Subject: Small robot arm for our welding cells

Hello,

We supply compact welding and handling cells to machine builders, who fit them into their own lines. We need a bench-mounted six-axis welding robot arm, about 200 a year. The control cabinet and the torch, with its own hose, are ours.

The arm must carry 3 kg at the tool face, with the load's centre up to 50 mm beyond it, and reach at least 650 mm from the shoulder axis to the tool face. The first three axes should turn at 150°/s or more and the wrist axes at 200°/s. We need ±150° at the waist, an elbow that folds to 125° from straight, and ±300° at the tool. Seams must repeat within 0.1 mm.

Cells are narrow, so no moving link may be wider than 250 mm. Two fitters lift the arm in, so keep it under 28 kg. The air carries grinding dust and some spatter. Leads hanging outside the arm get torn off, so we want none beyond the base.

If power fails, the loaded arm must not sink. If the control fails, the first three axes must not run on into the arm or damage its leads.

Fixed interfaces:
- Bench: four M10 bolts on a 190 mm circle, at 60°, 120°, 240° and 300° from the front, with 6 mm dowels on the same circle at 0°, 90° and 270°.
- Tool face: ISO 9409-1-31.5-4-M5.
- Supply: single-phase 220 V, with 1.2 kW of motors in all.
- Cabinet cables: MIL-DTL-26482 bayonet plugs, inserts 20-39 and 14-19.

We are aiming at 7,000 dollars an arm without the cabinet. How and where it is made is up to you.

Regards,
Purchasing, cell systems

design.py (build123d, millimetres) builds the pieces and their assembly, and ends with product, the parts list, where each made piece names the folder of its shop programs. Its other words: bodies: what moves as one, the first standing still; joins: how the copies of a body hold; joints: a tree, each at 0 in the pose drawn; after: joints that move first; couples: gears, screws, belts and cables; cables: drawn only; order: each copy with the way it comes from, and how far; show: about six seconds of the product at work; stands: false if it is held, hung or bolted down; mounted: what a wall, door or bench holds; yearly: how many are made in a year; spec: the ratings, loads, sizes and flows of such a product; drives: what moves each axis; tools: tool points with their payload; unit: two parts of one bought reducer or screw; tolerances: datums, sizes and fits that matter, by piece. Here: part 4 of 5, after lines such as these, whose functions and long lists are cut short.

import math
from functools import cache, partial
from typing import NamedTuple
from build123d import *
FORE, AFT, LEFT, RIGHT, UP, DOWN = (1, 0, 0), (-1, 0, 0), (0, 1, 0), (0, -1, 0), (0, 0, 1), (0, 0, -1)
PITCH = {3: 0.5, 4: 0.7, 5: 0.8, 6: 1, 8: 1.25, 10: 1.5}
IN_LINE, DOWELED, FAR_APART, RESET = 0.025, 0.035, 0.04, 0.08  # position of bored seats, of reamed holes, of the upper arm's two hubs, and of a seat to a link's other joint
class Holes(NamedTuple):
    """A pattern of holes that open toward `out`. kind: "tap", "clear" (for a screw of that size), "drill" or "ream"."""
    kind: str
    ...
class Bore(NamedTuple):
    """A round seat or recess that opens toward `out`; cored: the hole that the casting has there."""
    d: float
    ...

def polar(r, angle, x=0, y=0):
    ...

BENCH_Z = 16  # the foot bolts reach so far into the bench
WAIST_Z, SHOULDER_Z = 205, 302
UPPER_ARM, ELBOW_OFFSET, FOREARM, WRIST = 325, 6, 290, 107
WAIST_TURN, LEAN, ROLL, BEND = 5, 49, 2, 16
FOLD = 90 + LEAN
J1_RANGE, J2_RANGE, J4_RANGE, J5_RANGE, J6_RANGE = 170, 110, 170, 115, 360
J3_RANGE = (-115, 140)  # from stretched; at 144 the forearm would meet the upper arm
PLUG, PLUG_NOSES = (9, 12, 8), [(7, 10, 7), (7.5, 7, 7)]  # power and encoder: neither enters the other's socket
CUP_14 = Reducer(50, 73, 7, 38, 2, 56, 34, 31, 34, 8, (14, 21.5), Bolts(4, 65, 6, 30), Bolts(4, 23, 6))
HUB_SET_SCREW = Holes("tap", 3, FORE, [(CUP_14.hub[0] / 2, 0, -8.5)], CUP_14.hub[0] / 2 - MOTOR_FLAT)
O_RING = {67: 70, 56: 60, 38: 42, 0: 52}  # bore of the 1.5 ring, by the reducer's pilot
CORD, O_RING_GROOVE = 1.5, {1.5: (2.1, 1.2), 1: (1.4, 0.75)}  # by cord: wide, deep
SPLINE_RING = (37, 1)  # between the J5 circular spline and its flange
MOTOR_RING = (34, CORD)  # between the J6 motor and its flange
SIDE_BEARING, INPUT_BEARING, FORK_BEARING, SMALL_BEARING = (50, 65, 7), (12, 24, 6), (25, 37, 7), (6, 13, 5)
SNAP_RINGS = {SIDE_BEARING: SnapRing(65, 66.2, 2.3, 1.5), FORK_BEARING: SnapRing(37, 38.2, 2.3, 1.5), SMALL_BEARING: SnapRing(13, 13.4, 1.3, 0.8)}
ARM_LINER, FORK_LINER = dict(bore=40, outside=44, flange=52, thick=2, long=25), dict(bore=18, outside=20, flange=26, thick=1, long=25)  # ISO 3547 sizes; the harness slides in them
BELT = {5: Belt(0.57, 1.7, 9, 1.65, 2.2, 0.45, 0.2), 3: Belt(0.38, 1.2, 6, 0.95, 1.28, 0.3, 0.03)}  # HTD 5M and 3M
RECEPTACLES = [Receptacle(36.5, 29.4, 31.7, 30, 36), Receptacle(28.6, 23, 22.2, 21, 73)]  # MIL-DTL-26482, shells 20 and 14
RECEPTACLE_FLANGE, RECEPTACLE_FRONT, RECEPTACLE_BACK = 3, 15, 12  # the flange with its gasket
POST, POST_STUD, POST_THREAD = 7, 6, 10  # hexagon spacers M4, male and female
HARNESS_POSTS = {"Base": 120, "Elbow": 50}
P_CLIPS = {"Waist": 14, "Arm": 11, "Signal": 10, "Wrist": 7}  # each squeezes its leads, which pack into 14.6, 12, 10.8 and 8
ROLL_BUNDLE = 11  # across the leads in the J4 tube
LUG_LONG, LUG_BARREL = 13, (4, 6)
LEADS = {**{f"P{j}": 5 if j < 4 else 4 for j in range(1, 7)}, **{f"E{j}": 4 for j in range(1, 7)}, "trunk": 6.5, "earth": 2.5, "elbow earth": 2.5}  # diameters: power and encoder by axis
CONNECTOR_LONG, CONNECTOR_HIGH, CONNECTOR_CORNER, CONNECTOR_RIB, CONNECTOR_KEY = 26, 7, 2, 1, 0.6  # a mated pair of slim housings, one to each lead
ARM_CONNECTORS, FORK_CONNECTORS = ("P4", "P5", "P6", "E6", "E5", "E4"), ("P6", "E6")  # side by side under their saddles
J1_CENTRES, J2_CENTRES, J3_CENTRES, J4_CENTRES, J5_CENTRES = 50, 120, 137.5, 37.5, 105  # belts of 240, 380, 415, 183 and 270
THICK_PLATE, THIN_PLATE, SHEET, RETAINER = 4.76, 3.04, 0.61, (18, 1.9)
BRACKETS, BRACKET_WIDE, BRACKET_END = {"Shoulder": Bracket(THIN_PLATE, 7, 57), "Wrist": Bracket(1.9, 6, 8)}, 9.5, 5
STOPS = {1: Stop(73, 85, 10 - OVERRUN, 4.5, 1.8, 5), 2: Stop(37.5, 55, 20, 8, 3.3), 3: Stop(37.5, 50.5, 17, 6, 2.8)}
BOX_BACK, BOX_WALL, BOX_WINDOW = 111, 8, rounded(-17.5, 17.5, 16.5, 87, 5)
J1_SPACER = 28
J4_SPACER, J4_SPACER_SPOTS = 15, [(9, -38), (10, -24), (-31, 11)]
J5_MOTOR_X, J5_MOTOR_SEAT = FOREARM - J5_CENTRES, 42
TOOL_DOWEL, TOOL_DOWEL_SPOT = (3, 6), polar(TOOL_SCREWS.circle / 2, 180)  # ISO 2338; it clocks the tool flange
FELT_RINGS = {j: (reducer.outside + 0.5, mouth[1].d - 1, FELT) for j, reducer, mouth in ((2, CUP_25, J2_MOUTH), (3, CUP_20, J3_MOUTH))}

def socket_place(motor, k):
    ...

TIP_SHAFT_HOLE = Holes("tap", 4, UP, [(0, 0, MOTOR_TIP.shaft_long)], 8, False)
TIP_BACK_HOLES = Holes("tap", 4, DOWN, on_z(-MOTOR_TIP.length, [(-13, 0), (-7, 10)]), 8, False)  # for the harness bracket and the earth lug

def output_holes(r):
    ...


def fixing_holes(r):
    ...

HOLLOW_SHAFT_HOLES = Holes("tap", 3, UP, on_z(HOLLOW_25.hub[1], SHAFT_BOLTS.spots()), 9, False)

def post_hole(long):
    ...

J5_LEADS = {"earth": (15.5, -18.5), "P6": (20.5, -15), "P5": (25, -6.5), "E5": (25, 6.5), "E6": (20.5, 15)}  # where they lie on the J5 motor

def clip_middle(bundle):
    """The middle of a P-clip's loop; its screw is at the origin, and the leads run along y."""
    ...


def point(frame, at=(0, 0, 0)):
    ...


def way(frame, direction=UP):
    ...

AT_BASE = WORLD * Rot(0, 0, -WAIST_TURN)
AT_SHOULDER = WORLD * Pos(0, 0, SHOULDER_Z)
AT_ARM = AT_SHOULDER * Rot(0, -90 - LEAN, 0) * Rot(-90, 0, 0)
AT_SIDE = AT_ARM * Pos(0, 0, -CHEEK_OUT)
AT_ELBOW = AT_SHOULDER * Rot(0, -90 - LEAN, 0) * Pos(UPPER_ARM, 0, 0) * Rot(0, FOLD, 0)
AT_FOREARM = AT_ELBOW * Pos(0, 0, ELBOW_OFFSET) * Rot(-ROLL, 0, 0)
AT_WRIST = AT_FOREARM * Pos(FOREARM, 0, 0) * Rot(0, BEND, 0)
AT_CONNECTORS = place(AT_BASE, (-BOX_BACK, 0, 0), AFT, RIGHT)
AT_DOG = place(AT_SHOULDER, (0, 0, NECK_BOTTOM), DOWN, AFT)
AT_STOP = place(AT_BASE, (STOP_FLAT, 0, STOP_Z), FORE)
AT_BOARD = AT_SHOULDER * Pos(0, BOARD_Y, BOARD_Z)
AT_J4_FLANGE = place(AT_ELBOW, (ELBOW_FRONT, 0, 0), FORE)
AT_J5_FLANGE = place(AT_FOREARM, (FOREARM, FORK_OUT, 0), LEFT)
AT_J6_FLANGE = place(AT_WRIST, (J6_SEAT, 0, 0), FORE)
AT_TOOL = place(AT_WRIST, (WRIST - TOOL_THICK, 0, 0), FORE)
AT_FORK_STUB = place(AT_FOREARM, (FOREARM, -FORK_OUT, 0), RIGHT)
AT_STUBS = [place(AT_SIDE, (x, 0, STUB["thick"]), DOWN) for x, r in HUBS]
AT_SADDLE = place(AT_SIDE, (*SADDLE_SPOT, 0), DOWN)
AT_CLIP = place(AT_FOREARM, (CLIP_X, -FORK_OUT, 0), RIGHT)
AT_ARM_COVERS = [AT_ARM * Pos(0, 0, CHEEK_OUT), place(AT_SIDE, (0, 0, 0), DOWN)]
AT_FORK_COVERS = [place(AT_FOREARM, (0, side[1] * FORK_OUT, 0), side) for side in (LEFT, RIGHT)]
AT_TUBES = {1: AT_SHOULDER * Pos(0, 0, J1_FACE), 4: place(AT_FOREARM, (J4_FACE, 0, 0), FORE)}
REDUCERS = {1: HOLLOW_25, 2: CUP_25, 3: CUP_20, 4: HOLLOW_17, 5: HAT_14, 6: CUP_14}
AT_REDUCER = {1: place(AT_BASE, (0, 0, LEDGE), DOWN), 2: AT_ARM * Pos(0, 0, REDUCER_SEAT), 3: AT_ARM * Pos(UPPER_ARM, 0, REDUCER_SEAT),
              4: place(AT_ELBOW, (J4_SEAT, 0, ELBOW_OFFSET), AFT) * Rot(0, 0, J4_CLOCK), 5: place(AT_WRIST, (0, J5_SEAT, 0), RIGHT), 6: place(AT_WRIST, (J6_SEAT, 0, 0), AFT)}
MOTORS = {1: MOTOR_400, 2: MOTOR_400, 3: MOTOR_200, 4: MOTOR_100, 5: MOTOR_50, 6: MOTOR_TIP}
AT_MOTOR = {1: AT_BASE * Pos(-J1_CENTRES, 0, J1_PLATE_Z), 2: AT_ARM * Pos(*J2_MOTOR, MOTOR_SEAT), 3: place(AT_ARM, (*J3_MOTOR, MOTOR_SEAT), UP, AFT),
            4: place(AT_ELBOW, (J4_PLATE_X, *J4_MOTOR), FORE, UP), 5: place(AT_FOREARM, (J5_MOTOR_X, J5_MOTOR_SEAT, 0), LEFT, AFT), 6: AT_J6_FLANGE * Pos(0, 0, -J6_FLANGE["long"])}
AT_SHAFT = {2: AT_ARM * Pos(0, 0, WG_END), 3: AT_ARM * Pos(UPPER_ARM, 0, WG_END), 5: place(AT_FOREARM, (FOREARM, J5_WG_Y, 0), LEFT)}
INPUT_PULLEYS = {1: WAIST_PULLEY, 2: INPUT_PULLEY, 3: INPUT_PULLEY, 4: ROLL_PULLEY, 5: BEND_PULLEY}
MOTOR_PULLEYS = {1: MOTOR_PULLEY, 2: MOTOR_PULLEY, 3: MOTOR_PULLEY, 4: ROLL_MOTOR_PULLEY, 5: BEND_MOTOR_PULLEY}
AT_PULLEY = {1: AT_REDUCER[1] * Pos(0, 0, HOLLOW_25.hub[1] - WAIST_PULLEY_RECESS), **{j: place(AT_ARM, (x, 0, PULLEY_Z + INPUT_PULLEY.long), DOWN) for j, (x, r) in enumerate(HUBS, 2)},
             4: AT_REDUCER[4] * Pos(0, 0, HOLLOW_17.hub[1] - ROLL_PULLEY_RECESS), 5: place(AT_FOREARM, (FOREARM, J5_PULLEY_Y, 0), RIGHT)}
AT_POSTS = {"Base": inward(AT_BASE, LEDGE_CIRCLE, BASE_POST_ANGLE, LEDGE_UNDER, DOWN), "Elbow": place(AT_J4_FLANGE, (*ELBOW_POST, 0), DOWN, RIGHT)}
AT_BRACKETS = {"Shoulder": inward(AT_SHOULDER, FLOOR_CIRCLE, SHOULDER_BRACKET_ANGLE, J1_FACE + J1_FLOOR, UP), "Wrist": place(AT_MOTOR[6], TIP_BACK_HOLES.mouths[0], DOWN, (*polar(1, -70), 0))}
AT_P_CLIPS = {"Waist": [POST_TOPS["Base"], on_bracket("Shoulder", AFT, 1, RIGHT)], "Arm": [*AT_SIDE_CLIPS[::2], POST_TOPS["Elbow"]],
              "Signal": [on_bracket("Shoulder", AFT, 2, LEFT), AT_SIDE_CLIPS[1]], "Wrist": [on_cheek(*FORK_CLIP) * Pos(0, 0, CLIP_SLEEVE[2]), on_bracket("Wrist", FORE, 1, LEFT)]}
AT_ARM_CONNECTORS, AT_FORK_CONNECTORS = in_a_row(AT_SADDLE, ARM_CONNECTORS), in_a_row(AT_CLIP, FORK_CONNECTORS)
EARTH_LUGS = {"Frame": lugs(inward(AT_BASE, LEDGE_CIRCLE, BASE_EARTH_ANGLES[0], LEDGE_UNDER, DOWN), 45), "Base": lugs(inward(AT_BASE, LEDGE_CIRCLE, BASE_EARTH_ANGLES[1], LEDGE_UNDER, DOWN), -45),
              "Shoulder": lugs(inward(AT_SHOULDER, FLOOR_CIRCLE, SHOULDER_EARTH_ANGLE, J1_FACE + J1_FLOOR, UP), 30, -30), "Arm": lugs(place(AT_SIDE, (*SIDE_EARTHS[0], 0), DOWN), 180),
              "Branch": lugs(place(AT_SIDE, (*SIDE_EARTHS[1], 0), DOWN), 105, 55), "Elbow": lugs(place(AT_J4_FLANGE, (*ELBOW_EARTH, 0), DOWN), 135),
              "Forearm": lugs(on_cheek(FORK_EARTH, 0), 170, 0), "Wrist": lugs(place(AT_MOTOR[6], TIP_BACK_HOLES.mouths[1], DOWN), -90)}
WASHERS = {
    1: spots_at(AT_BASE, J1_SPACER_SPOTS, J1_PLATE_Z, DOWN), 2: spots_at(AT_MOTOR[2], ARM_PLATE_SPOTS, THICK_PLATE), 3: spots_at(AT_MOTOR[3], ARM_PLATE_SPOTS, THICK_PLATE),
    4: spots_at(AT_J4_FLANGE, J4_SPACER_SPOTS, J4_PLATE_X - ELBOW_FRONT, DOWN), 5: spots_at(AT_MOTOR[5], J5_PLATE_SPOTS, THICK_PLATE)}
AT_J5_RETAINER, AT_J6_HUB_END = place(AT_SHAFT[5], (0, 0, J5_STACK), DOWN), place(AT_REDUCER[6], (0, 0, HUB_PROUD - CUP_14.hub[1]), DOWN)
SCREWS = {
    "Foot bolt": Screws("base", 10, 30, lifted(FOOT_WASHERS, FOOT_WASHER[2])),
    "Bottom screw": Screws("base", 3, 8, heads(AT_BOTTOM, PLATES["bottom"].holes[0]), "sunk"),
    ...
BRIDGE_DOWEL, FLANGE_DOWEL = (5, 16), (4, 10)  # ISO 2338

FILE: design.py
# ---------------------------------------------------------------- harness

# The leads are loose ETFE cores of fine strands, greased, in braided sleeves: six of 0.5 mm2 to J1, J2 and J3, six of 0.25 mm2 to J4 and J5, four to J6; three screened pairs to each encoder.
# At every joint they run through its middle and lie in a slack loop, which takes the turn between two clips, or a clip and the tie. Where these grip, the leads are left dry.
BEND_RADIUS = 3.2  # times the diameter
BOARD_PLUGS = {"trunk": (15, 0), "E1": (33, 0), "E2": (-33, 0), "E3": (-16, 3.5), "E4": (-16, -10), "E5": (-7, 3.5), "E6": (-7, -10)}
BOARD_PLUG_HIGH = 9
LINKS = ["base", "shoulder", "upper arm", "elbow", "forearm", "wrist", "flange"]


def run(body, frame, *points):
    return [(body, Vector(point(frame, at))) for at in points]


in_base, in_shoulder, in_arm, in_elbow, in_forearm, in_wrist = [partial(run, *link) for link in zip(LINKS, (AT_BASE, AT_SHOULDER, AT_SIDE, AT_ELBOW, AT_FOREARM, AT_WRIST))]


def headings(corners):
    return [(b - a).normalized() for (_, a), (_, b) in zip(corners, corners[1:])]


def cable(lead, *runs):
    """A lead along runs of corners (body, point), which are rounded."""
    d, corners = LEADS[lead], sum(runs, [])
    ways = headings(corners)
    through = [[*corners[0], ways[0]]]
    for (body, at), before, after in zip(corners[1:], ways, ways[1:]):
        reach = max(BEND_RADIUS * d * math.tan(math.radians(before.get_angle(after)) / 2), 0.5)
        through += [[body, at - before * reach, before], [body, at + after * reach, after]]
    through.append([*corners[-1], ways[-1]])
    finish = {"P": "orange", "e": "green and yellow"}.get(lead[0], "green") + " rubber"
    return {"d": d, "finish": finish, "through": [[body, [round(v, 2) for v in at], [round(v, 4) for v in toward]] for body, at, toward in through]}


def bundle(leads, size, angle, *runs, core=None):
    """The corners of each lead of a round bundle. They are pressed side by side against the inside of its clips, from that angle on, and round the core, which the first lead pushes off the middle."""
    corners, spots, lanes = sum(runs, []), {}, {}
    ways, share = headings(corners), 180 / sum(LEADS[lead] for lead in leads)
    if core:
        spots[core] = polar((LEADS[core] - LEADS[leads[0]]) / 2, angle + share * LEADS[leads[0]])
    for lead in leads:
        spots[lead] = polar((size - LEADS[lead]) / 2, angle + share * LEADS[lead])
        angle += 2 * share * LEADS[lead]
    for lead, spot in spots.items():
        aside, lanes[lead] = Plane((0, 0, 0), z_dir=ways[0]).from_local_coords(spot), []
        for (body, at), before, after in zip(corners, ways[:1] + ways, ways + ways[-1:]):
            mitre = aside - before * (aside.dot(before + after) / before.dot(before + after))
            lanes[lead].append((body, at + mitre))
            aside = mitre - after * mitre.dot(after)
    return lanes


def in_clip(body, name, k, *places):
    x, _, z = clip_middle(P_CLIPS[name])
    return run(body, AT_P_CLIPS[name][k], *[(x, y, z) for y in places])


def to_plug(lead, straight):
    j = int(lead[1])
    return run(LINKS[j - 1 + (j == 2)], AT_MOTOR[j] * socket_place(MOTORS[j], lead[0] == "E"), (0, 0, PLUG[2] + straight), (0, 0, PLUG[2]))


def to_lug(link, k, straight):
    body = {"Frame": "base", "Arm": "upper arm", "Branch": "upper arm"}.get(link, link.lower())
    return run(body, EARTH_LUGS[link][k], *[(LUG_LONG + x, 0, LUG_BARREL[0] / 2) for x in (straight, 0)])


def to_board(lead, straight):
    return run("shoulder", AT_BOARD, *[(*BOARD_PLUGS[lead], -BOARD_PLUG_HIGH - z) for z in (straight, 0)])


def to_arm_connector(lead, end, straight):
    """end: -1 toward the shoulder, 1 toward the elbow."""
    return run("upper arm", AT_ARM_CONNECTORS[lead], *[(end * (CONNECTOR_LONG / 2 + x), 0, CONNECTOR_HIGH / 2) for x in (straight, 0)])


def to_wrist_connector(lead, end, straight):
    return run("forearm", AT_FORK_CONNECTORS[lead], *[(end * (CONNECTOR_LONG / 2 + x), 0, CONNECTOR_HIGH / 2) for x in (straight, 0)])


def back(corners):
    return corners[::-1]


def from_receptacle(k, side, rise):
    """Round the J1 motor, on its left (side = 1) or right."""
    x, z = RECEPTACLE_BACK - BOX_BACK - THIN_PLATE, RECEPTACLES[k].high + rise
    return in_base((x, side * 6, z), (x + 9 + 6 * k, side * 6, z), (x + 31 - 6 * k, side * 34, z))


def above_clip(lead, z):
    """Straight up from the shoulder's clip, to a height over J2."""
    x, y, _ = WAIST_LANES[lead][-1][1]
    return [("shoulder", Vector(x, y, BENCH_Z + SHOULDER_Z + z))]


def along_j5_motor(lead):
    """From the J4 tube in a loop to the left, and back under the tie."""
    x, z = J5_MOTOR_X - J5_LEADS[lead][0], J5_LEADS[lead][1]
    return ROLL_LANES[lead] + in_forearm((145, 11, z), (x, 2, z))


WAIST_LANES = bundle(("trunk", "P6", "P2", "P4", "P5", "P3", "earth"), P_CLIPS["Waist"], 215, in_base((2, 42, 46)), in_clip("base", "Waist", 0, 33, -33), in_base((1, -39, 49), (0, 0, 110)),
                     in_shoulder((0, 0, -81)), in_clip("shoulder", "Waist", 1, 18, -8), core="E1")
POWER_LANES = bundle(("P3", "P6", "P2", "P5", "P4"), P_CLIPS["Arm"], 275, in_shoulder((12, -45, 0)), in_arm((-3, -5, -19), (-20, 42, -15), (29, 44, -7)), in_clip("upper arm", "Arm", 0, 11, -31))
SIGNAL_LANES = bundle(("E2", "E3", "E6", "E5", "E4", "earth"), P_CLIPS["Signal"], 135, in_shoulder((-40, -39, -29), (-46, -45, -55)), in_clip("shoulder", "Signal", 0, -28, 25),
                      in_arm((1, -11, -4), (-20, -42, -19), (33, -38, -12)), in_clip("upper arm", "Signal", 1, -8, 45))
ELBOW_LANES = bundle(("P4", "P5", "earth", "E5", "elbow earth", "E4", "E6"), P_CLIPS["Arm"], 295, in_clip("upper arm", "Arm", 1, 23, -9), in_arm((323, -43, -13), (345, -25, -19), (329, 8, -3)),
                     in_clip("elbow", "Arm", 2, 27, -13), core="P6")
ROLL_LANES = bundle(("P5", "earth", "E5", "E6", "P6"), ROLL_BUNDLE, 50, in_elbow((20, -11, 11), (50, 0, ELBOW_OFFSET)), in_forearm((116, 0, 0)))
WRIST_LANES = bundle(("P6", "E6", "earth"), P_CLIPS["Wrist"], 80, in_clip("forearm", "Wrist", 0, 5, -18), in_forearm((301, -58, 32), (342, -67, 7), (299, -69, -1)), in_clip("wrist", "Wrist", 1, 17, -19))

POWER_RISE = {"P2": -10, "P4": -5, "P5": 0, "P6": 5, "P3": 10}  # on the receptacle
to_the_arm = {lead: from_receptacle(0, 1, rise) + WAIST_LANES[lead][:-1] + above_clip(lead, POWER_LANES[lead][0][1].Z - BENCH_Z - SHOULDER_Z) + POWER_LANES[lead] for lead, rise in POWER_RISE.items()}
to_the_arm |= {lead: back(to_board(lead, 5)) + SIGNAL_LANES[lead] for lead in ("E2", "E3", "E4", "E5", "E6")}
CABLES = [
    cable("P1", from_receptacle(0, -1, -4), in_base((-35, -40, 29), (11, -40, 14), (9, -10, 4)), to_plug("P1", 14)),
    # Between the shoulder's clip and the board, the trunk lies in a service loop and the J1 encoder's lead in a bow
    cable("E1", back(to_plug("E1", 19)), in_base((-36, 41, 6), (-31, 30, 46)), WAIST_LANES["E1"][:-1], above_clip("E1", -1), in_shoulder((28, -28, 7)), to_board("E1", 8)),
    cable("trunk", from_receptacle(1, 1, 0), WAIST_LANES["trunk"][:-1], above_clip("trunk", 15), in_shoulder((-36, -15, 15), (-34, -18, -40), (38, -9, -40), (32, -14, -10)), to_board("trunk", 8)),
    *[cable(lead, to_the_arm[lead], to_plug(lead, (39 if lead[1] == "2" else 54))) for lead in ("P2", "E2", "P3", "E3")],
    *[cable(lead, to_the_arm[lead], to_arm_connector(lead, -1, 17)) for lead in ARM_CONNECTORS],
    # The forearm's harness, from the connectors on the side plate
    *[cable(lead, back(to_arm_connector(lead, 1, 13)), ELBOW_LANES[lead], to_plug(lead, 10)) for lead in ("P4", "E4")],
    *[cable(lead, back(to_arm_connector(lead, 1, 7)), ELBOW_LANES[lead], along_j5_motor(lead), to_plug(lead, 1)[1:]) for lead in ("P5", "E5")],
    *[cable(lead, back(to_arm_connector(lead, 1, 7)), ELBOW_LANES[lead], along_j5_motor(lead), in_forearm((J5_MOTOR_X - J5_LEADS[lead][0], -56, J5_LEADS[lead][1])), to_wrist_connector(lead, -1, 9)) for lead in FORK_CONNECTORS],
    # The wrist's leads, from the connectors on the fork
    *[cable(lead, back(to_wrist_connector(lead, 1, 6)), WRIST_LANES[lead], to_plug(lead, 22)) for lead in FORK_CONNECTORS],
    # Earth, from lug to lug. From the side plate one lead goes to the elbow; the forearm's crosses J3 and J4 unbroken, in the same clips as the motor leads
    cable("earth", from_receptacle(0, -1, 4), in_base((-33, -42, 46), (14, -36, 97)), to_lug("Frame", 0, 13)),
    cable("earth", back(to_lug("Base", 0, 14)), in_base((-28, 48, 71), (-21, 35, 58)), WAIST_LANES["earth"][:-1], above_clip("earth", 11), in_shoulder((-20, -24, 4), (-20, -3, -58)), to_lug("Shoulder", 0, 10)),
    cable("earth", back(to_lug("Shoulder", 1, 11)), SIGNAL_LANES["earth"][2:], in_arm((124, 5, -16), (115, 21, -13)), to_lug("Arm", 0, 10)),
    cable("earth", back(to_lug("Branch", 1, 5)), in_arm((226, -8, -14)), ELBOW_LANES["elbow earth"], in_elbow((12, -25, 26), (39, -27, 31)), to_lug("Elbow", 0, 8)),
    cable("earth", back(to_lug("Branch", 0, 9)), in_arm((215, -8, -13)), ELBOW_LANES["earth"], along_j5_motor("earth"), in_forearm((J5_MOTOR_X - J5_LEADS["earth"][0], -54, J5_LEADS["earth"][1])), to_lug("Forearm", 0, 11)),
    cable("earth", back(to_lug("Forearm", 1, 10)), in_forearm((243, -71, -29), (226, -70, -13)), WRIST_LANES["earth"], in_wrist((-26, -13, 33)), to_lug("Wrist", 0, 7)),
]


# ---------------------------------------------------------------- product


def named(name, count, first=1):
    return [f"{name}-{k}" for k in range(first, first + count)]


def one(*names):
    return [name if name[-1].isdigit() and "-" in name[-3:] else name + "-1" for name in names]


def all_of(name):
    return named(name, len(SCREWS[name].places))


def washers(j):
    return named("Washer", len(WASHERS[j]), 1 + sum(len(WASHERS[k]) for k in range(1, j)))


def earth_lugs(*links):
    numbered = [link for link, places in EARTH_LUGS.items() for at in places]
    return [f"Earth lug-{k}" for k, link in enumerate(numbered, 1) if link in links]


def rings(name, k=1):
    return [f"{name} inner ring-{k}", f"{name} outer ring-{k}"]


def threads(*patterns):
    return [{"male": False, "d": h.size, "pitch": PITCH[h.size], "from": list(at), "to": list(Vector(at) - Vector(h.out) * h.depth)} for h in patterns if h.kind == "tap" for at in h.mouths]


def fitted(size, *features, position=IN_LINE):
    """Bores or reamed holes, each at its middle, held to a size and a position."""
    rows = [(f.d, f.mouth, f) for f in features if isinstance(f, Bore)] + [(f.size, at, f) for f in features if isinstance(f, Holes) for at in f.mouths]
    return [{"at": [round(v, 3) for v in Vector(at) - Vector(f.out) * f.depth / 2], "d": d, "size": size, "position": position if isinstance(f, Bore) else DOWELED} for d, at, f in rows]


def spigots(size, *rows, position=IN_LINE):
    """Outside diameters of a turned piece, each as (diameter, z)."""
    return [{"at": [d / 2, 0, z], "size": size, "position": position} for d, z in rows]


def sockets(size, *rows, position=IN_LINE):
    """Bores of a turned piece, each as (diameter, z)."""
    return [{"at": [0, 0, z], "d": d, "size": size, "position": position} for d, z in rows]


def connectors(leads, k):
    return [f"J{lead[1]} {'power' if lead[0] == 'P' else 'encoder'} connector-{k}" for lead in leads]


def tube_fittings(name, j):
    return named(name, 3, 1 if j == 1 else 4)


def drawing(face, datums, *features):
    """A piece that seats on a face and is set by one or two bores."""
    return {"general": "ISO 2768-mK", "datums": [list(face), *[datum["at"] for datum in datums]], "features": datums + [feature for row in features for feature in row]}


def made(folder, material, finish):
    return {"folder": folder, "material": material, "finish": finish}


def unit(name, grams, finish="steel", material="steel", **more):
    return {"bought": name, "grams": grams, "finish": finish, "material": material, **more}


def servo(case, rotor, name, grams, turning, holes=(), **more):
    return {case: unit(name, grams - turning, "black paint", "aluminium", threads=threads(*holes)), rotor: unit(name, turning, **more)}


def gearing(j, name, grams):
    r = REDUCERS[j]
    fixed, output = ("circular spline", "flexspline") if j in (2, 3, 6) else ("flexspline", "circular spline")
    turning = round(grams * (0.22 if r is CUP_14 else 0.37))
    shaft_holes = {"threads": threads(HOLLOW_SHAFT_HOLES if j == 1 else HUB_SET_SCREW)} if j in (1, 6) else {}
    return {f"J{j} {fixed}": unit(name, grams - turning - round(0.13 * grams), "blackened steel", threads=threads(fixing_holes(r))), f"J{j} {output}": unit(name, turning, threads=threads(*output_holes(r))),
            f"J{j} wave generator": unit(name, round(0.13 * grams), **shaft_holes)}


def post(long):
    stud = {"male": True, "d": 4, "pitch": PITCH[4], "from": [0, 0, 0], "to": [0, 0, -POST_STUD]}
    return unit(f"hexagon spacer M4 x {long}, male and female", round(0.3 * long), "zinc steel", threads=[stud, *threads(post_hole(long))])


def bearing(name, bought, grams=None):
    return {f"{name} {ring} ring": unit(bought, grams * share) if grams else {"bought": bought} for ring, share in (("inner", 0.4), ("outer", 0.6))}


WHITE, CAST, BAR, STEEL, TOUGH = "#f2f3f5 paint", "aluminium A356", "aluminium 6061-T6", "mild steel S235", "alloy steel 42CrMo4"
STANDARD = {"cap": "ISO4762", "sunk": "ISO10642", "set": "ISO4026"}
BRIGHT, PAINTED = ("cover screw", "Cap screw", "Earth screw", "earth screw"), ("Lid screw", "Stop block screw")
PIECES = {
    "Base": made("base", CAST, WHITE), "Shoulder": made("shoulder", CAST, WHITE), "Upper arm": made("upper_arm", CAST, WHITE), "Side plate": made("side_plate", CAST, WHITE),
    "Elbow housing": made("elbow_housing", CAST, WHITE), "Forearm": made("forearm", CAST, WHITE), "Wrist body": made("wrist_body", CAST, WHITE),
    "Shoulder lid": made("shoulder_lid", "PA12 FR", WHITE), "Left arm cover": made("left_arm_cover", "ABS FR", WHITE), "Right arm cover": made("right_arm_cover", "ABS FR", WHITE), "Forearm cover": made("forearm_cover", "ABS FR", WHITE),  # FR: flame-retardant, against spatter
    "Arm gasket": made("arm_gasket", "foam", "light grey foam"), "Forearm gasket": made("forearm_gasket", "foam", "light grey foam"),
    **{f"J{j} felt ring": made(f"j{j}_felt_ring", "felt", "light grey felt") for j in FELT_RINGS}, **{f"J{j} buffer": made(f"j{j}_buffer", "TPU", "light grey rubber") for j in STOPS},
    "Bottom plate": made("bottom_plate", "aluminium 5052-H32", "aluminium"), "Connector plate": made("connector_plate", STEEL, "zinc steel"),
    "J1 motor plate": made("j1_motor_plate", STEEL, "zinc steel"), "Arm motor plate": made("arm_motor_plate", STEEL, "zinc steel"),
    "J4 motor plate": made("j4_motor_plate", STEEL, "zinc steel"), "J5 motor plate": made("j5_motor_plate", STEEL, "zinc steel"), "Retainer": made("retainer", STEEL, "zinc steel"),
    "Cable saddle": made("cable_saddle", "steel DC01", "zinc steel"), "Cable clip": made("cable_clip", "steel DC01", "zinc steel"),
    **{f"{link} harness bracket": made(f"{link.lower()}_bracket", STEEL, "zinc steel") for link in BRACKETS},
    "Stop block": made("stop_block", TOUGH, WHITE), "Stop dog": made("stop_dog", TOUGH, "blackened steel"), "J4 flange": made("j4_flange", BAR, WHITE), "Wrist cap": made("wrist_cap", BAR, WHITE),
    "J5 flange": made("j5_flange", BAR, "aluminium"), "J6 motor flange": made("j6_motor_flange", BAR, "aluminium"), "Arm stub": made("arm_stub", BAR, "aluminium"), "Fork stub": made("fork_stub", BAR, "aluminium"),
    **{name: made(name.lower().replace(" ", "_"), "free-cutting steel 11SMnPb30", "steel") for name in ("Bearing spacer", "Pulley spacer", "J5 spacer", "J5 retainer")},
    "Motor pulley": made("motor_pulley", BAR, "aluminium"), "Input pulley": made("input_pulley", BAR, "aluminium"), "J1 pulley": made("j1_pulley", BAR, "aluminium"), "J4 pulley": made("j4_pulley", BAR, "aluminium"),
    "J4 motor pulley": made("j4_motor_pulley", BAR, "aluminium"), "J5 pulley": made("j5_pulley", BAR, "aluminium"), "J5 motor pulley": made("j5_motor_pulley", BAR, "aluminium"),
    "Input shaft": made("input_shaft", TOUGH, "steel"), "J5 shaft": made("j5_shaft", TOUGH, "steel"),
    "J6 output flange": made("j6_output_flange", "steel C45", "zinc steel"), "Tool flange": made("tool_flange", "steel C45", "brass"),
    "J1 cable tube": made("j1_cable_tube", "acetal (POM)", "white plastic"), "J4 cable tube": made("j4_cable_tube", "acetal (POM)", "white plastic"),
    "Encoder board": made("encoder_board", "FR4", "green"),
    **servo("Motor 400 W", "Rotor 400 W", "AC servo motor 220 V 400 W 1.27 N m 3000 rpm, 60 frame, brake 24 V 1.3 N m, 17 bit absolute encoder, thermal protector", 1200, 290),
    **servo("J3 motor", "J3 rotor", "AC servo motor 220 V 200 W 0.64 N m 3000 rpm, 60 frame, brake 24 V 1.3 N m, 17 bit absolute encoder, thermal protector", 1000, 170),
    **servo("J4 motor", "J4 rotor", "AC servo motor 220 V 100 W 0.32 N m 3000 rpm, 40 frame, brake 24 V 0.32 N m, 17 bit absolute encoder, thermal protector", 650, 75),
    **servo("J5 motor", "J5 rotor", "AC servo motor 220 V 50 W 0.16 N m 3000 rpm, 40 frame, brake 24 V 0.32 N m, 17 bit absolute encoder, thermal protector", 520, 45),
    **servo("J6 motor", "J6 rotor", "AC servo motor 220 V 50 W 0.16 N m 3000 rpm, 40 frame, shaft seal, 17 bit absolute encoder, thermal protector", 320, 45, holes=[TIP_BACK_HOLES], threads=threads(TIP_SHAFT_HOLE)),
    **gearing(1, "strain wave reducer size 25 100:1, hollow hat unit with crossed-roller bearing", 1900),
    **gearing(2, "strain wave reducer size 25 100:1, high-torque cup unit with crossed-roller bearing", 1500),
    **gearing(3, "strain wave reducer size 20 100:1, cup unit with crossed-roller bearing", 980),
    **gearing(4, "strain wave reducer size 17 80:1, hollow hat unit with crossed-roller bearing", 900),
    **gearing(5, "strain wave reducer size 14 80:1, hat unit with crossed-roller bearing", 410),
    **gearing(6, "strain wave reducer size 14 50:1, cup unit with crossed-roller bearing", 520),
    **{f"J{j} belt": unit(f"toothed belt HTD {length}-{p.pitch}M-{BELT[p.pitch].wide}", round(length * BELT[p.pitch].wide * 0.004), "black rubber", "rubber CR")
       for j, p, centres in zip(range(1, 6), INPUT_PULLEYS.values(), (J1_CENTRES, J2_CENTRES, J3_CENTRES, J4_CENTRES, J5_CENTRES)) for length in [round(p.pitch * p.teeth + 2 * centres)]},
    **{f"J{j} O-ring": {"bought": f"ORING {O_RING[REDUCERS[j].pilot]}x{CORD}"} for j in (2, 3, 5, 6)}, "J5 flange O-ring": {"bought": "ORING {}x{}".format(*SPLINE_RING)},
    "J6 motor O-ring": {"bought": "ORING {}x{}".format(*MOTOR_RING)},
    **bearing("Input bearing", "BEARING 6901"), **bearing("J5 shaft bearing", "BEARING 686"), **bearing("Fork bearing", "BEARING 6805"), **bearing("Side bearing", "ball bearing 6810-2RS C3 50x65x7", 52),
    **{f"{link} stub liner": unit("flanged plastic bush {bore}x{outside}x{long}".format(**sizes), grams, "white plastic", "acetal (POM)") for link, sizes, grams in (("Arm", ARM_LINER, 9), ("Fork", FORK_LINER, 2))},
    "Lid gasket": unit("self-adhesive foam tape 3 x 1.5", 0.3, "light grey foam", "foam"),
    "Lip seal": unit("radial shaft seal 16x24x4 NBR", 2, "black rubber", "rubber NBR"), "J5 lip seal": unit("radial shaft seal G 7x11x2 NBR", 0.3, "black rubber", "rubber NBR"),
    "Circlip": unit("circlip DIN 472 24x1.2", 1.4, "blackened steel", "spring steel", flexible=True), "Tube sleeve": unit("steel spacer sleeve 3.2x5x3", 0.3, "zinc steel"), "Clip sleeve": unit("steel spacer sleeve 4.3x8x3", 0.8, "zinc steel"),
    **{f"{name} snap ring": unit(f"snap ring for bores SB {sizes[1]}x{SNAP_RINGS[sizes].thick}, circlip without lugs", grams, "blackened steel", "spring steel", flexible=True)
       for name, sizes, grams in (("Side", SIDE_BEARING, 5), ("Fork", FORK_BEARING, 2.8), ("J5", SMALL_BEARING, 0.3))},
    "Key": unit("parallel key DIN 6885 A 4x4x10", 1.1), "J5 key": unit("parallel key DIN 6885 A 2x2x6", 0.2),
    "Power plug": unit("keyed servo motor plug, 6 poles at a pitch of 3, 250 V 5 A", 4, "black plastic", "PA6"), "Encoder plug": unit("keyed encoder plug, 7 poles", 3, "black plastic", "PA6"),
    **{f"J{j} power connector": unit(f"slim in-line power connector pair, pitch 2.2, {poles} poles, 250 V 3 A, key {code}", 2, "black plastic", "PBT-GF30 V0") for j, poles, code in ((4, 6, "A"), (5, 6, "B"), (6, 4, "C"))},
    **{f"J{j} encoder connector": unit(f"slim in-line signal connector pair, pitch 1.25, 7 poles, key {code}", 1.5, "white plastic", "PBT-GF30 V0") for j, code in zip((4, 5, 6), "ABC")},
    "Power receptacle": unit("keyed bayonet flange receptacle MIL-DTL-26482 20-39 with gasket and rear grommet, 37 poles of 250 V 7.5 A and 2 of 13 A", 42, "nickel", "aluminium"), "Signal receptacle": unit("keyed bayonet flange receptacle MIL-DTL-26482 14-19 with gasket and rear grommet, 19 poles", 22, "nickel", "aluminium"),
    "Earth lug": unit("ring terminal M4, 1.5 mm2", 0.6, "tin", "copper"), "Throat plug": unit("beaded blanking grommet 62", 14, "light grey rubber", "rubber EPDM"),
    "Forearm cable tie": unit("cable tie 4.8 x 200", 1, "black plastic", "PA6"),
    **{f"{name} P-clip": unit(f"rubber-lined P-clip DIN 3016 {size}x12", round(0.45 * size), "zinc steel") for name, size in P_CLIPS.items()},
    **{f"{link} harness post": post(long) for link, long in HARNESS_POSTS.items()}, "J1 spacer": post(J1_SPACER), "J4 spacer": post(J4_SPACER),
    "Small washer": {"bought": "ISO7089 M3"}, "Washer": {"bought": "ISO7089 M4"}, "Earth washer": {"bought": "ISO7089 M5"}, "Foot washer": {"bought": "ISO7089 M10", "finish": "blackened steel"},
    "J2 output washer": unit("hardened washer ISO 7092 8.4x15x1.6", 1.5, "zinc steel"), "J3 output washer": unit("hardened washer ISO 7092 6.4x11x1.6", 0.8, "zinc steel"),
    **{name: {"bought": f"ISO2338 {d}x{long}"} for name, (d, long) in {"Bridge dowel": BRIDGE_DOWEL, "Flange dowel": FLANGE_DOWEL, "Tool flange dowel": TOOL_DOWEL}.items()},
    **{name: {"bought": f"{STANDARD[row.head]} M{row.size}x{row.long}", "finish": "stainless steel" if name.endswith(BRIGHT) else WHITE if name in PAINTED else "blackened steel"} for name, row in SCREWS.items()},
}

MOTOR_COPIES = {j: [f"Motor 400 W-{j}", f"Rotor 400 W-{j}"] if j < 3 else one(f"J{j} motor", f"J{j} rotor") for j in MOTORS}
MOTOR_PULLEY_COPY = {j: f"Motor pulley-{j}" if j < 4 else f"J{j} motor pulley-1" for j in MOTOR_PULLEYS}
PULLEY_COPY = {j: f"Input pulley-{j - 1}" if j in (2, 3) else f"J{j} pulley-1" for j in INPUT_PULLEYS}
PLATE_COPY = {j: f"Arm motor plate-{j - 1}" if j in (2, 3) else f"J{j} motor plate-1" for j in INPUT_PULLEYS}


def splines(j):
    return one(f"J{j} flexspline", f"J{j} circular spline")


def carried(j):
    """What the link that carries a motor holds of its drive."""
    return [MOTOR_COPIES[j][0], f"Power plug-{j}", f"Encoder plug-{j}", *([PLATE_COPY[j], f"J{j} belt-1", *washers(j)] if j < 6 else [])]


def input_train(j):
    k = j - 1
    return [f"J{j} wave generator-1", f"Input shaft-{k}", PULLEY_COPY[j], f"Bearing spacer-{k}", f"Pulley spacer-{k}", *named("Key", 2, 2 * k - 1), *named("Retainer", 2, 2 * k - 1), *named("Input bearing inner ring", 2, 2 * k - 1)]


BODIES = {
    "base": one("Base"),
    "shoulder": [*one("Shoulder", "Shoulder lid", "Lid gasket", "Encoder board", "J1 circular spline", "J2 flexspline", "J1 cable tube", "Side bearing outer ring", "Stop dog", "J1 buffer", "Side snap ring"),
                 *one("Shoulder harness bracket", "Waist P-clip-2", "Signal P-clip"), *tube_fittings("Tube sleeve", 1), *tube_fittings("Small washer", 1), *named("J2 output washer", 8), *earth_lugs("Shoulder")],
    "upper arm": [*one("Upper arm", "Side plate", "Left arm cover", "Right arm cover", "Cable saddle"), *[f"J{j} {name}-1" for j in (2, 3) for name in ("circular spline", "O-ring", "buffer", "felt ring")], *carried(2), *carried(3),
                  *named("Input bearing outer ring", 4), *named("Arm P-clip", 2), "Signal P-clip-2", *connectors(ARM_CONNECTORS, 1), *earth_lugs("Arm", "Branch"),
                  *[copy for name in ("Arm gasket", "Arm stub", "Arm stub liner", "Lip seal", "Circlip", "Side bearing inner ring", "Bridge dowel") for copy in named(name, 2)]],
    "elbow": [*one("Elbow housing", "J4 flange", "J3 flexspline", "J4 flexspline", "Side bearing outer ring-2", "Side snap ring-2", "Elbow harness post", "Arm P-clip-3"), *carried(4), *named("J4 spacer", 3), *named("Flange dowel", 2), *named("J3 output washer", 8), *earth_lugs("Elbow")],
    "forearm": [*one("Forearm", "Throat plug", "Cable clip", "Clip sleeve", "Wrist P-clip", "Forearm cable tie", "J5 flange", "J5 snap ring", "J5 flange O-ring", "J5 lip seal", "Fork stub", "Fork stub liner", "J4 circular spline", "J5 circular spline", "J4 cable tube", "Fork bearing inner ring", "J5 shaft bearing outer ring-2"),
                *carried(5), *named("Forearm cover", 2), *named("Forearm gasket", 2), *connectors(FORK_CONNECTORS, 2), *tube_fittings("Tube sleeve", 4), *tube_fittings("Small washer", 4), *earth_lugs("Forearm")],
    "wrist": [*one("Wrist body", "J6 motor flange", "Wrist cap", "J5 flexspline", "J6 circular spline", "J5 O-ring", "J6 O-ring", "J6 motor O-ring", "Fork bearing outer ring", "J5 shaft bearing outer ring", "Fork snap ring", "Wrist harness bracket", "Wrist P-clip-2"), *carried(6), *earth_lugs("Wrist")],
    "flange": one("Tool flange", "Tool flange dowel", "J6 output flange", "J6 flexspline"),
    **{f"J{j} input": one(f"J{j} wave generator", f"J{j} pulley") for j in (1, 4)}, **{f"J{j} input": input_train(j) for j in (2, 3)},
    "J5 input": [*one("J5 wave generator", "J5 shaft", "J5 key", "J5 pulley", "J5 retainer"), *named("J5 spacer", 2), *named("J5 shaft bearing inner ring", 2)],
    **{f"J{j} rotor": [MOTOR_COPIES[j][1], MOTOR_PULLEY_COPY[j]] for j in MOTOR_PULLEYS},
    "J6 rotor": one("J6 rotor", "J6 wave generator"),
}
for screw_name, screw_row in SCREWS.items():
    BODIES[screw_row.body] += all_of(screw_name)

AXES = {  # name, frame and direction, range from the pose, rated and peak torque, speed
    1: ("J1 waist", AT_BASE, UP, (-J1_RANGE - WAIST_TURN, J1_RANGE - WAIST_TURN), 65, 154, 180),
    2: ("J2 shoulder", AT_SHOULDER, LEFT, (LEAN - J2_RANGE, LEAN + J2_RANGE), 85, 154, 180),
    3: ("J3 elbow", AT_ELBOW, LEFT, (J3_RANGE[0] - FOLD, J3_RANGE[1] - FOLD), 39, 80, 180),
    4: ("J4 roll", AT_FOREARM, FORE, (ROLL - J4_RANGE, ROLL + J4_RANGE), 19, 42, 225),
    5: ("J5 bend", AT_WRIST, LEFT, (-J5_RANGE - BEND, J5_RANGE - BEND), 7.6, 22.5, 225),
    6: ("J6 flange", AT_WRIST, FORE, (-J6_RANGE, J6_RANGE), 5.3, 17.6, 360)}
CARRIER = {j: LINKS[j - 1 + (j == 2)] for j in AXES}
GEARING = {1: REDUCERS[1].ratio + 1, 2: REDUCERS[2].ratio, 3: -REDUCERS[3].ratio, 4: REDUCERS[4].ratio + 1, 5: -REDUCERS[5].ratio, 6: -REDUCERS[6].ratio}  # turns of the wave generator in its carrier


def hinge(name, j, frame):
    return {"name": name, "type": "hinge", "on": CARRIER[j], "moves": name, "at": point(frame), "axis": way(*AXES[j][1:3])}


def put(copies, frame, direction=UP, travel=200, **more):
    return {"put": one(*copies) if isinstance(copies, (list, tuple)) else one(copies), "from": way(frame, direction), "travel": travel, **more}


def first(*copies):
    return {"put": one(*copies)}


def drive_in(name, travel=200, part=slice(None)):
    return put(all_of(name)[part], SCREWS[name].places[part][0], UP, travel)


def one_by_one(name, travel=60):
    return [drive_in(name, travel, slice(k, k + 1)) for k in range(len(SCREWS[name].places))]


def group(name, steps, frame, direction=UP, travel=250):
    return [{"group": name, "steps": steps}, {"put": ["@" + name], "from": way(frame, direction), "travel": travel}]


def with_washers(name, copies):
    """Screws that bring their captive washers with them."""
    at = SCREWS[name].places[0]
    return group(name, [first(*all_of(name)), put(copies, at, DOWN, 40)], at, UP, 200)


def lined(link, k, frame):
    return group(f"{link} stub {k}", [first(f"{link} stub-{k}"), put(f"{link} stub liner-{k}", frame)], frame)


def guided(j):
    """A cable tube, with its sleeves pressed in, on the output of its reducer."""
    tube = [first(f"J{j} cable tube"), put(tube_fittings("Tube sleeve", j), AT_TUBES[j])]
    return [*group(f"J{j} cable tube", tube, AT_TUBES[j]), *with_washers(f"J{j} tube screw", tube_fittings("Small washer", j))]


def tied(*copies):
    return {"put": one(*copies), "in_place": "tied"}


def led_in(copy, frame, *moves):
    return {"put": one(copy), "path": [way(frame, move) for move in moves]}


def earthing(link):
    """The shoulder's lugs go in between the pads of the board."""
    steps = [led_in(copy, AT_SHOULDER, (0, 0, 40), (20, 0, 0), (0, 0, 150)) if link == "Shoulder" else put(copy, EARTH_LUGS[link][0], UP, 100) for copy in earth_lugs(link)]
    return [*steps, drive_in(f"{link} earth screw")]


def plug_in(j, travel=130):
    return put([f"Power plug-{j}", f"Encoder plug-{j}"], AT_MOTOR[j] * socket_place(MOTORS[j], 0), UP, travel)


def motor_steps(j):
    """A motor with its plate and pulley. Those in the elbow and the forearm are plugged on the bench."""
    return [first(*MOTOR_COPIES[j]), *[plug_in(j)] * (j > 3), put(PLATE_COPY[j], AT_MOTOR[j]), drive_in(f"J{j} motor screw"), put(MOTOR_PULLEY_COPY[j], AT_MOTOR[j]), drive_in(f"J{j} set screw, thread lock", 60)]


def belt_drive(j, frame, direction):
    """The belts of J1 and J4 lie behind their motor plates: they are hung on the reducer's pulley first, and the motor's pulley slides into them."""
    belt, motor = [{"put": [f"J{j} belt-1"], "in_place": "threaded"}], group(f"J{j} motor", motor_steps(j), frame, direction)
    fixing = with_washers(f"J{j} tension screw", washers(j))
    return belt + motor + fixing if j in (1, 4) else motor + fixing + belt


def input_steps(j):
    """Bearings, shaft, seal and wave generator go into the arm's hub from the reducer's side, the pulley from the other."""
    k = j - 1
    shaft_steps = [first(f"Input shaft-{k}"), put(rings("Input bearing", 2 * k - 1), AT_ARM), put(f"Bearing spacer-{k}", AT_ARM)]
    return [put(rings("Input bearing", 2 * k), AT_ARM, DOWN), put(f"Circlip-{k}", AT_ARM, DOWN), *group(f"J{j} input shaft", shaft_steps, AT_ARM, DOWN), put(f"Pulley spacer-{k}", AT_ARM),
            put(f"Key-{2 * k}", AT_ARM, FORE, 30), put(PULLEY_COPY[j], AT_ARM), put(f"Retainer-{2 * k}", AT_ARM), drive_in(f"J{j} retainer screw, thread lock", part=slice(1, 2)),
            put(f"Lip seal-{k}", AT_ARM, DOWN), put(f"Key-{2 * k - 1}", AT_ARM, FORE, 20), put(f"J{j} wave generator", AT_ARM, DOWN), put(f"Retainer-{2 * k - 1}", AT_ARM, DOWN),
            drive_in(f"J{j} retainer screw, thread lock", part=slice(0, 1)), put(f"J{j} felt ring", AT_ARM, DOWN)]


def covers(gasket, *names):
    """Names: each side's cover and its screws."""
    frames = AT_ARM_COVERS if gasket == "Arm gasket" else AT_FORK_COVERS
    return [step for k, (cover, screw) in enumerate(names) for step in (put(f"{gasket}-{k + 1}", frames[k]), put(cover, frames[k]), drive_in(screw))]


LID_WAY = (0.17, 0, 0.98)
CONNECTOR_STEPS = [first("Connector plate"), put(["Power receptacle", "Signal receptacle"], AT_CONNECTORS), drive_in("Receptacle screw")]
J1_STEPS = [first(*splines(1), "J1 wave generator"), put("J1 pulley", AT_PULLEY[1]), drive_in("J1 pulley screw, thread lock"), *guided(1)]
SHOULDER_STEPS = [first("Shoulder"), put("Stop dog", AT_DOG), drive_in("Stop dog screw"), put("J1 buffer", AT_DOG)]
ARM_STEPS = [first("Upper arm"), put(named("Bridge dowel", 2), AT_ARM, DOWN), *input_steps(2), *input_steps(3)]
SIDE_STEPS = [first("Side plate"), put(["J2 buffer", "J3 buffer"], AT_SIDE)]

J4_STEPS = [first("J4 flange"), *group("J4 reducer", [first(*splines(4), "J4 wave generator"), put("J4 pulley", AT_PULLEY[4]), *one_by_one("J4 input set screw, thread lock"), *guided(4)], AT_J4_FLANGE),
            drive_in("J4 reducer screw"), put(named("J4 spacer", 3), AT_J4_FLANGE, DOWN), *belt_drive(4, AT_J4_FLANGE, DOWN),
            *earthing("Elbow"), put("Elbow harness post", AT_POSTS["Elbow"]), put("Arm P-clip-3", AT_POSTS["Elbow"], AFT, 80), drive_in("Elbow clip screw")]
J6_STEPS = [first(*MOTOR_COPIES[6]), *group("J6 motor flange", [first("J6 motor flange"), put("J6 motor O-ring", AT_J6_FLANGE, DOWN)], AT_TOOL), drive_in("J6 motor screw"),
            put("J6 wave generator", AT_TOOL), drive_in("J6 retainer screw, thread lock"), drive_in("J6 set screw, thread lock", 60),
            put("Wrist harness bracket", AT_BRACKETS["Wrist"]), drive_in("Wrist bracket screw"), *earthing("Wrist"), plug_in(6), put("Wrist P-clip-2", AT_BRACKETS["Wrist"], FORE, 60), drive_in("Wrist clip screw", 60)]
WRIST_STEPS = [first("Wrist body"), put(rings("Fork bearing"), AT_WRIST, RIGHT), put("Fork snap ring", AT_WRIST, RIGHT), *group("J6 motor", J6_STEPS, AT_TOOL),
               *group("J6 reducer", [first(*splines(6)), put("J6 O-ring", AT_REDUCER[6])], AT_TOOL), drive_in("J6 reducer screw"),
               *group("J6 output flange", [first("J6 output flange"), put("Tool flange dowel", AT_TOOL)], AT_TOOL), drive_in("J6 output screw, thread lock"),
               put("Tool flange", AT_TOOL), drive_in("Tool flange screw, thread lock"), put("Wrist cap", AT_TOOL), *one_by_one("Cap screw")]
J5_INPUT_STEPS = [first("J5 flange"), put(rings("J5 shaft bearing", 2), AT_SHAFT[5], DOWN), put("J5 snap ring", AT_SHAFT[5], DOWN), put("J5 shaft", AT_SHAFT[5]), put("J5 spacer-2", AT_SHAFT[5], DOWN),
                  put("J5 key", AT_SHAFT[5], FORE, 60), put("J5 wave generator", AT_SHAFT[5], DOWN), put("J5 spacer-1", AT_SHAFT[5], DOWN), put(rings("J5 shaft bearing"), AT_SHAFT[5], DOWN),
                  put("J5 retainer", AT_J5_RETAINER), drive_in("J5 retainer screw, thread lock")]
# The wrist's leads are plugged and clipped on the bench, and their slim connectors come out through the fork stub. The forearm's leads are threaded on the J4 drive, finished as they are:
# from the reducer's output through the J4 tube, one after the other and slim connector first, then through the clip on the post. They come out through the side bearing.
ELBOW_STEPS = [
    first("Elbow housing"), put(splines(3), AT_ELBOW, LEFT), *with_washers("J3 output screw", named("J3 output washer", 8)), put("J3 O-ring", AT_ELBOW, LEFT), put(rings("Side bearing", 2), AT_ELBOW, RIGHT), put("Side snap ring-2", AT_ELBOW, RIGHT),
    put(named("Flange dowel", 2), AT_J4_FLANGE), *group("J4 drive", J4_STEPS, AT_J4_FLANGE), drive_in("J4 flange screw"),
    put("Forearm", AT_FOREARM, FORE, 300), drive_in("J4 output screw", 250), put("Throat plug", AT_FOREARM, FORE),
    *group("wrist", WRIST_STEPS, AT_FOREARM, FORE), *lined("Fork", 1, AT_FORK_STUB), drive_in("Fork stub screw"),
    *group("J5 reducer", [first(*splines(5)), put("J5 O-ring", AT_REDUCER[5]), put("J5 flange O-ring", AT_REDUCER[5], DOWN)], AT_J5_FLANGE), drive_in("J5 reducer screw"),
    *group("J5 input", J5_INPUT_STEPS, AT_J5_FLANGE), drive_in("J5 output screw, thread lock"), drive_in("J5 flange screw"), put("J5 lip seal", AT_J5_FLANGE), put("J5 pulley", AT_J5_FLANGE), drive_in("J5 input set screw, thread lock", 100),
    *belt_drive(5, AT_J5_FLANGE, UP), tied("Forearm cable tie"),
    *[put(copy, AT_CLIP) for copy in connectors(FORK_CONNECTORS, 2)], put("Cable clip", AT_CLIP), drive_in("Clip screw"), put("Clip sleeve", AT_CLIP), put("Wrist P-clip", AT_CLIP), drive_in("Fork clip screw"), *earthing("Forearm"),
    *covers("Forearm gasket", ("Forearm cover-1", "Left fork cover screw"), ("Forearm cover-2", "Right fork cover screw")),
]
ORDER = [
    first("Base"), put("Stop block", AT_STOP), drive_in("Stop block screw"), *with_washers("Outside earth screw", ["Earth washer"]), *group("J1 reducer", J1_STEPS, AT_BASE), drive_in("J1 reducer screw"),
    put(named("J1 spacer", 4), AT_BASE, DOWN), *belt_drive(1, AT_BASE, DOWN),
    *group("shoulder", SHOULDER_STEPS, AT_BASE), drive_in("J1 output screw"),
    put(splines(2), AT_SHOULDER, LEFT), *with_washers("J2 output screw", named("J2 output washer", 8)), put("J2 O-ring", AT_SHOULDER, LEFT), put(rings("Side bearing"), AT_SHOULDER, RIGHT), put("Side snap ring", AT_SHOULDER, RIGHT),
    # The main harness is drawn up through the J1 tube lead by lead, the two motor plugs first, while base and shoulder are open. Its tail is left hanging out of the side bearing.
    *group("connectors", CONNECTOR_STEPS, AT_CONNECTORS), drive_in("Connector plate screw"), plug_in(1), put(earth_lugs("Frame", "Base"), AT_BASE, DOWN), drive_in("Earth screw"),
    put("Base harness post", AT_BASE, DOWN), put("Waist P-clip", AT_BASE, DOWN), drive_in("Base clip screw"), put("Bottom plate", AT_BASE, DOWN), drive_in("Bottom screw"),
    put(named("Foot washer", 4), AT_BASE, UP, 60), drive_in("Foot bolt", 60), *earthing("Shoulder"), put("Shoulder harness bracket", AT_SHOULDER), drive_in("Shoulder bracket screw"),
    led_in("Waist P-clip-2", AT_SHOULDER, (0, 0, 20), (-8, 0, 0), (0, 0, 150)), put("Signal P-clip", AT_SHOULDER), drive_in("Shoulder clip screw"),
    put("Encoder board", AT_SHOULDER), drive_in("Board screw"), *group("shoulder lid", [first("Shoulder lid"), put("Lid gasket", AT_SHOULDER, DOWN)], AT_SHOULDER, LID_WAY, 100), *one_by_one("Lid screw"),
    *group("upper arm", ARM_STEPS, AT_ARM), drive_in("J2 reducer screw"), *group("elbow and forearm", ELBOW_STEPS, AT_ARM, DOWN), drive_in("J3 reducer screw"),
    *group("side plate", SIDE_STEPS, AT_SIDE, DOWN), drive_in("Side plate screw"), *lined("Arm", 1, AT_STUBS[0]), *lined("Arm", 2, AT_STUBS[1]), drive_in("Stub screw"), *belt_drive(2, AT_ARM, UP), *belt_drive(3, AT_ARM, UP),
    # Both tails now come out through the stubs, and are plugged and clipped on the side plate.
    plug_in(2), plug_in(3), *[put(copy, AT_SADDLE) for copy in connectors(ARM_CONNECTORS, 1)], put("Cable saddle", AT_SADDLE), drive_in("Saddle screw"),
    put([*named("Arm P-clip", 2), "Signal P-clip-2"], AT_SADDLE), drive_in("Arm clip screw"), *earthing("Arm"), *earthing("Branch"),
    *covers("Arm gasket", ("Left arm cover", "Left cover screw"), ("Right arm cover", "Right cover screw")),
]

PRESSED = [
    *[(f"Lip seal-{k}", "Upper arm") for k in (1, 2)], ("J5 lip seal", "J5 flange"), *[(f"Bridge dowel-{k}", "Upper arm") for k in (1, 2)], *[(f"Flange dowel-{k}", "Elbow housing") for k in (1, 2)], ("Tool flange dowel", "J6 output flange"),
    ("Side bearing outer ring-1", "Shoulder"), ("Side bearing outer ring-2", "Elbow housing"), ("Fork bearing outer ring", "Wrist body"),  # wet with retaining compound, against creep when warm
    *[(sleeve, f"J{j} cable tube") for j in AT_TUBES for sleeve in tube_fittings("Tube sleeve", j)],
    ("J1 buffer", "Stop dog"), ("J2 buffer", "Side plate"), ("J3 buffer", "Side plate"), ("Throat plug", "Forearm"),
    *[(f"Arm stub liner-{k}", f"Arm stub-{k}") for k in (1, 2)], ("Fork stub liner", "Fork stub"),
    *[(f"{kind} plug-{j}", MOTOR_COPIES[j][0]) for j in MOTORS for kind in ("Power", "Encoder")],  # the plugs latch, and grip their cables
]
STUCK = [("Arm gasket-1", "Upper arm"), ("Arm gasket-2", "Side plate"), ("Forearm gasket-1", "Forearm"), ("Forearm gasket-2", "Forearm"), ("Lid gasket", "Shoulder lid"),
         ("J2 felt ring", "Upper arm"), ("J3 felt ring", "Upper arm")]  # self-adhesive foam and felt
SNAPPED = [*[(f"Circlip-{k}", "Upper arm") for k in (1, 2)], ("Side snap ring-1", "Shoulder"), ("Side snap ring-2", "Elbow housing"), ("Fork snap ring", "Wrist body"), ("J5 snap ring", "J5 flange")]
TIED = [("Forearm cable tie", "J5 motor")]
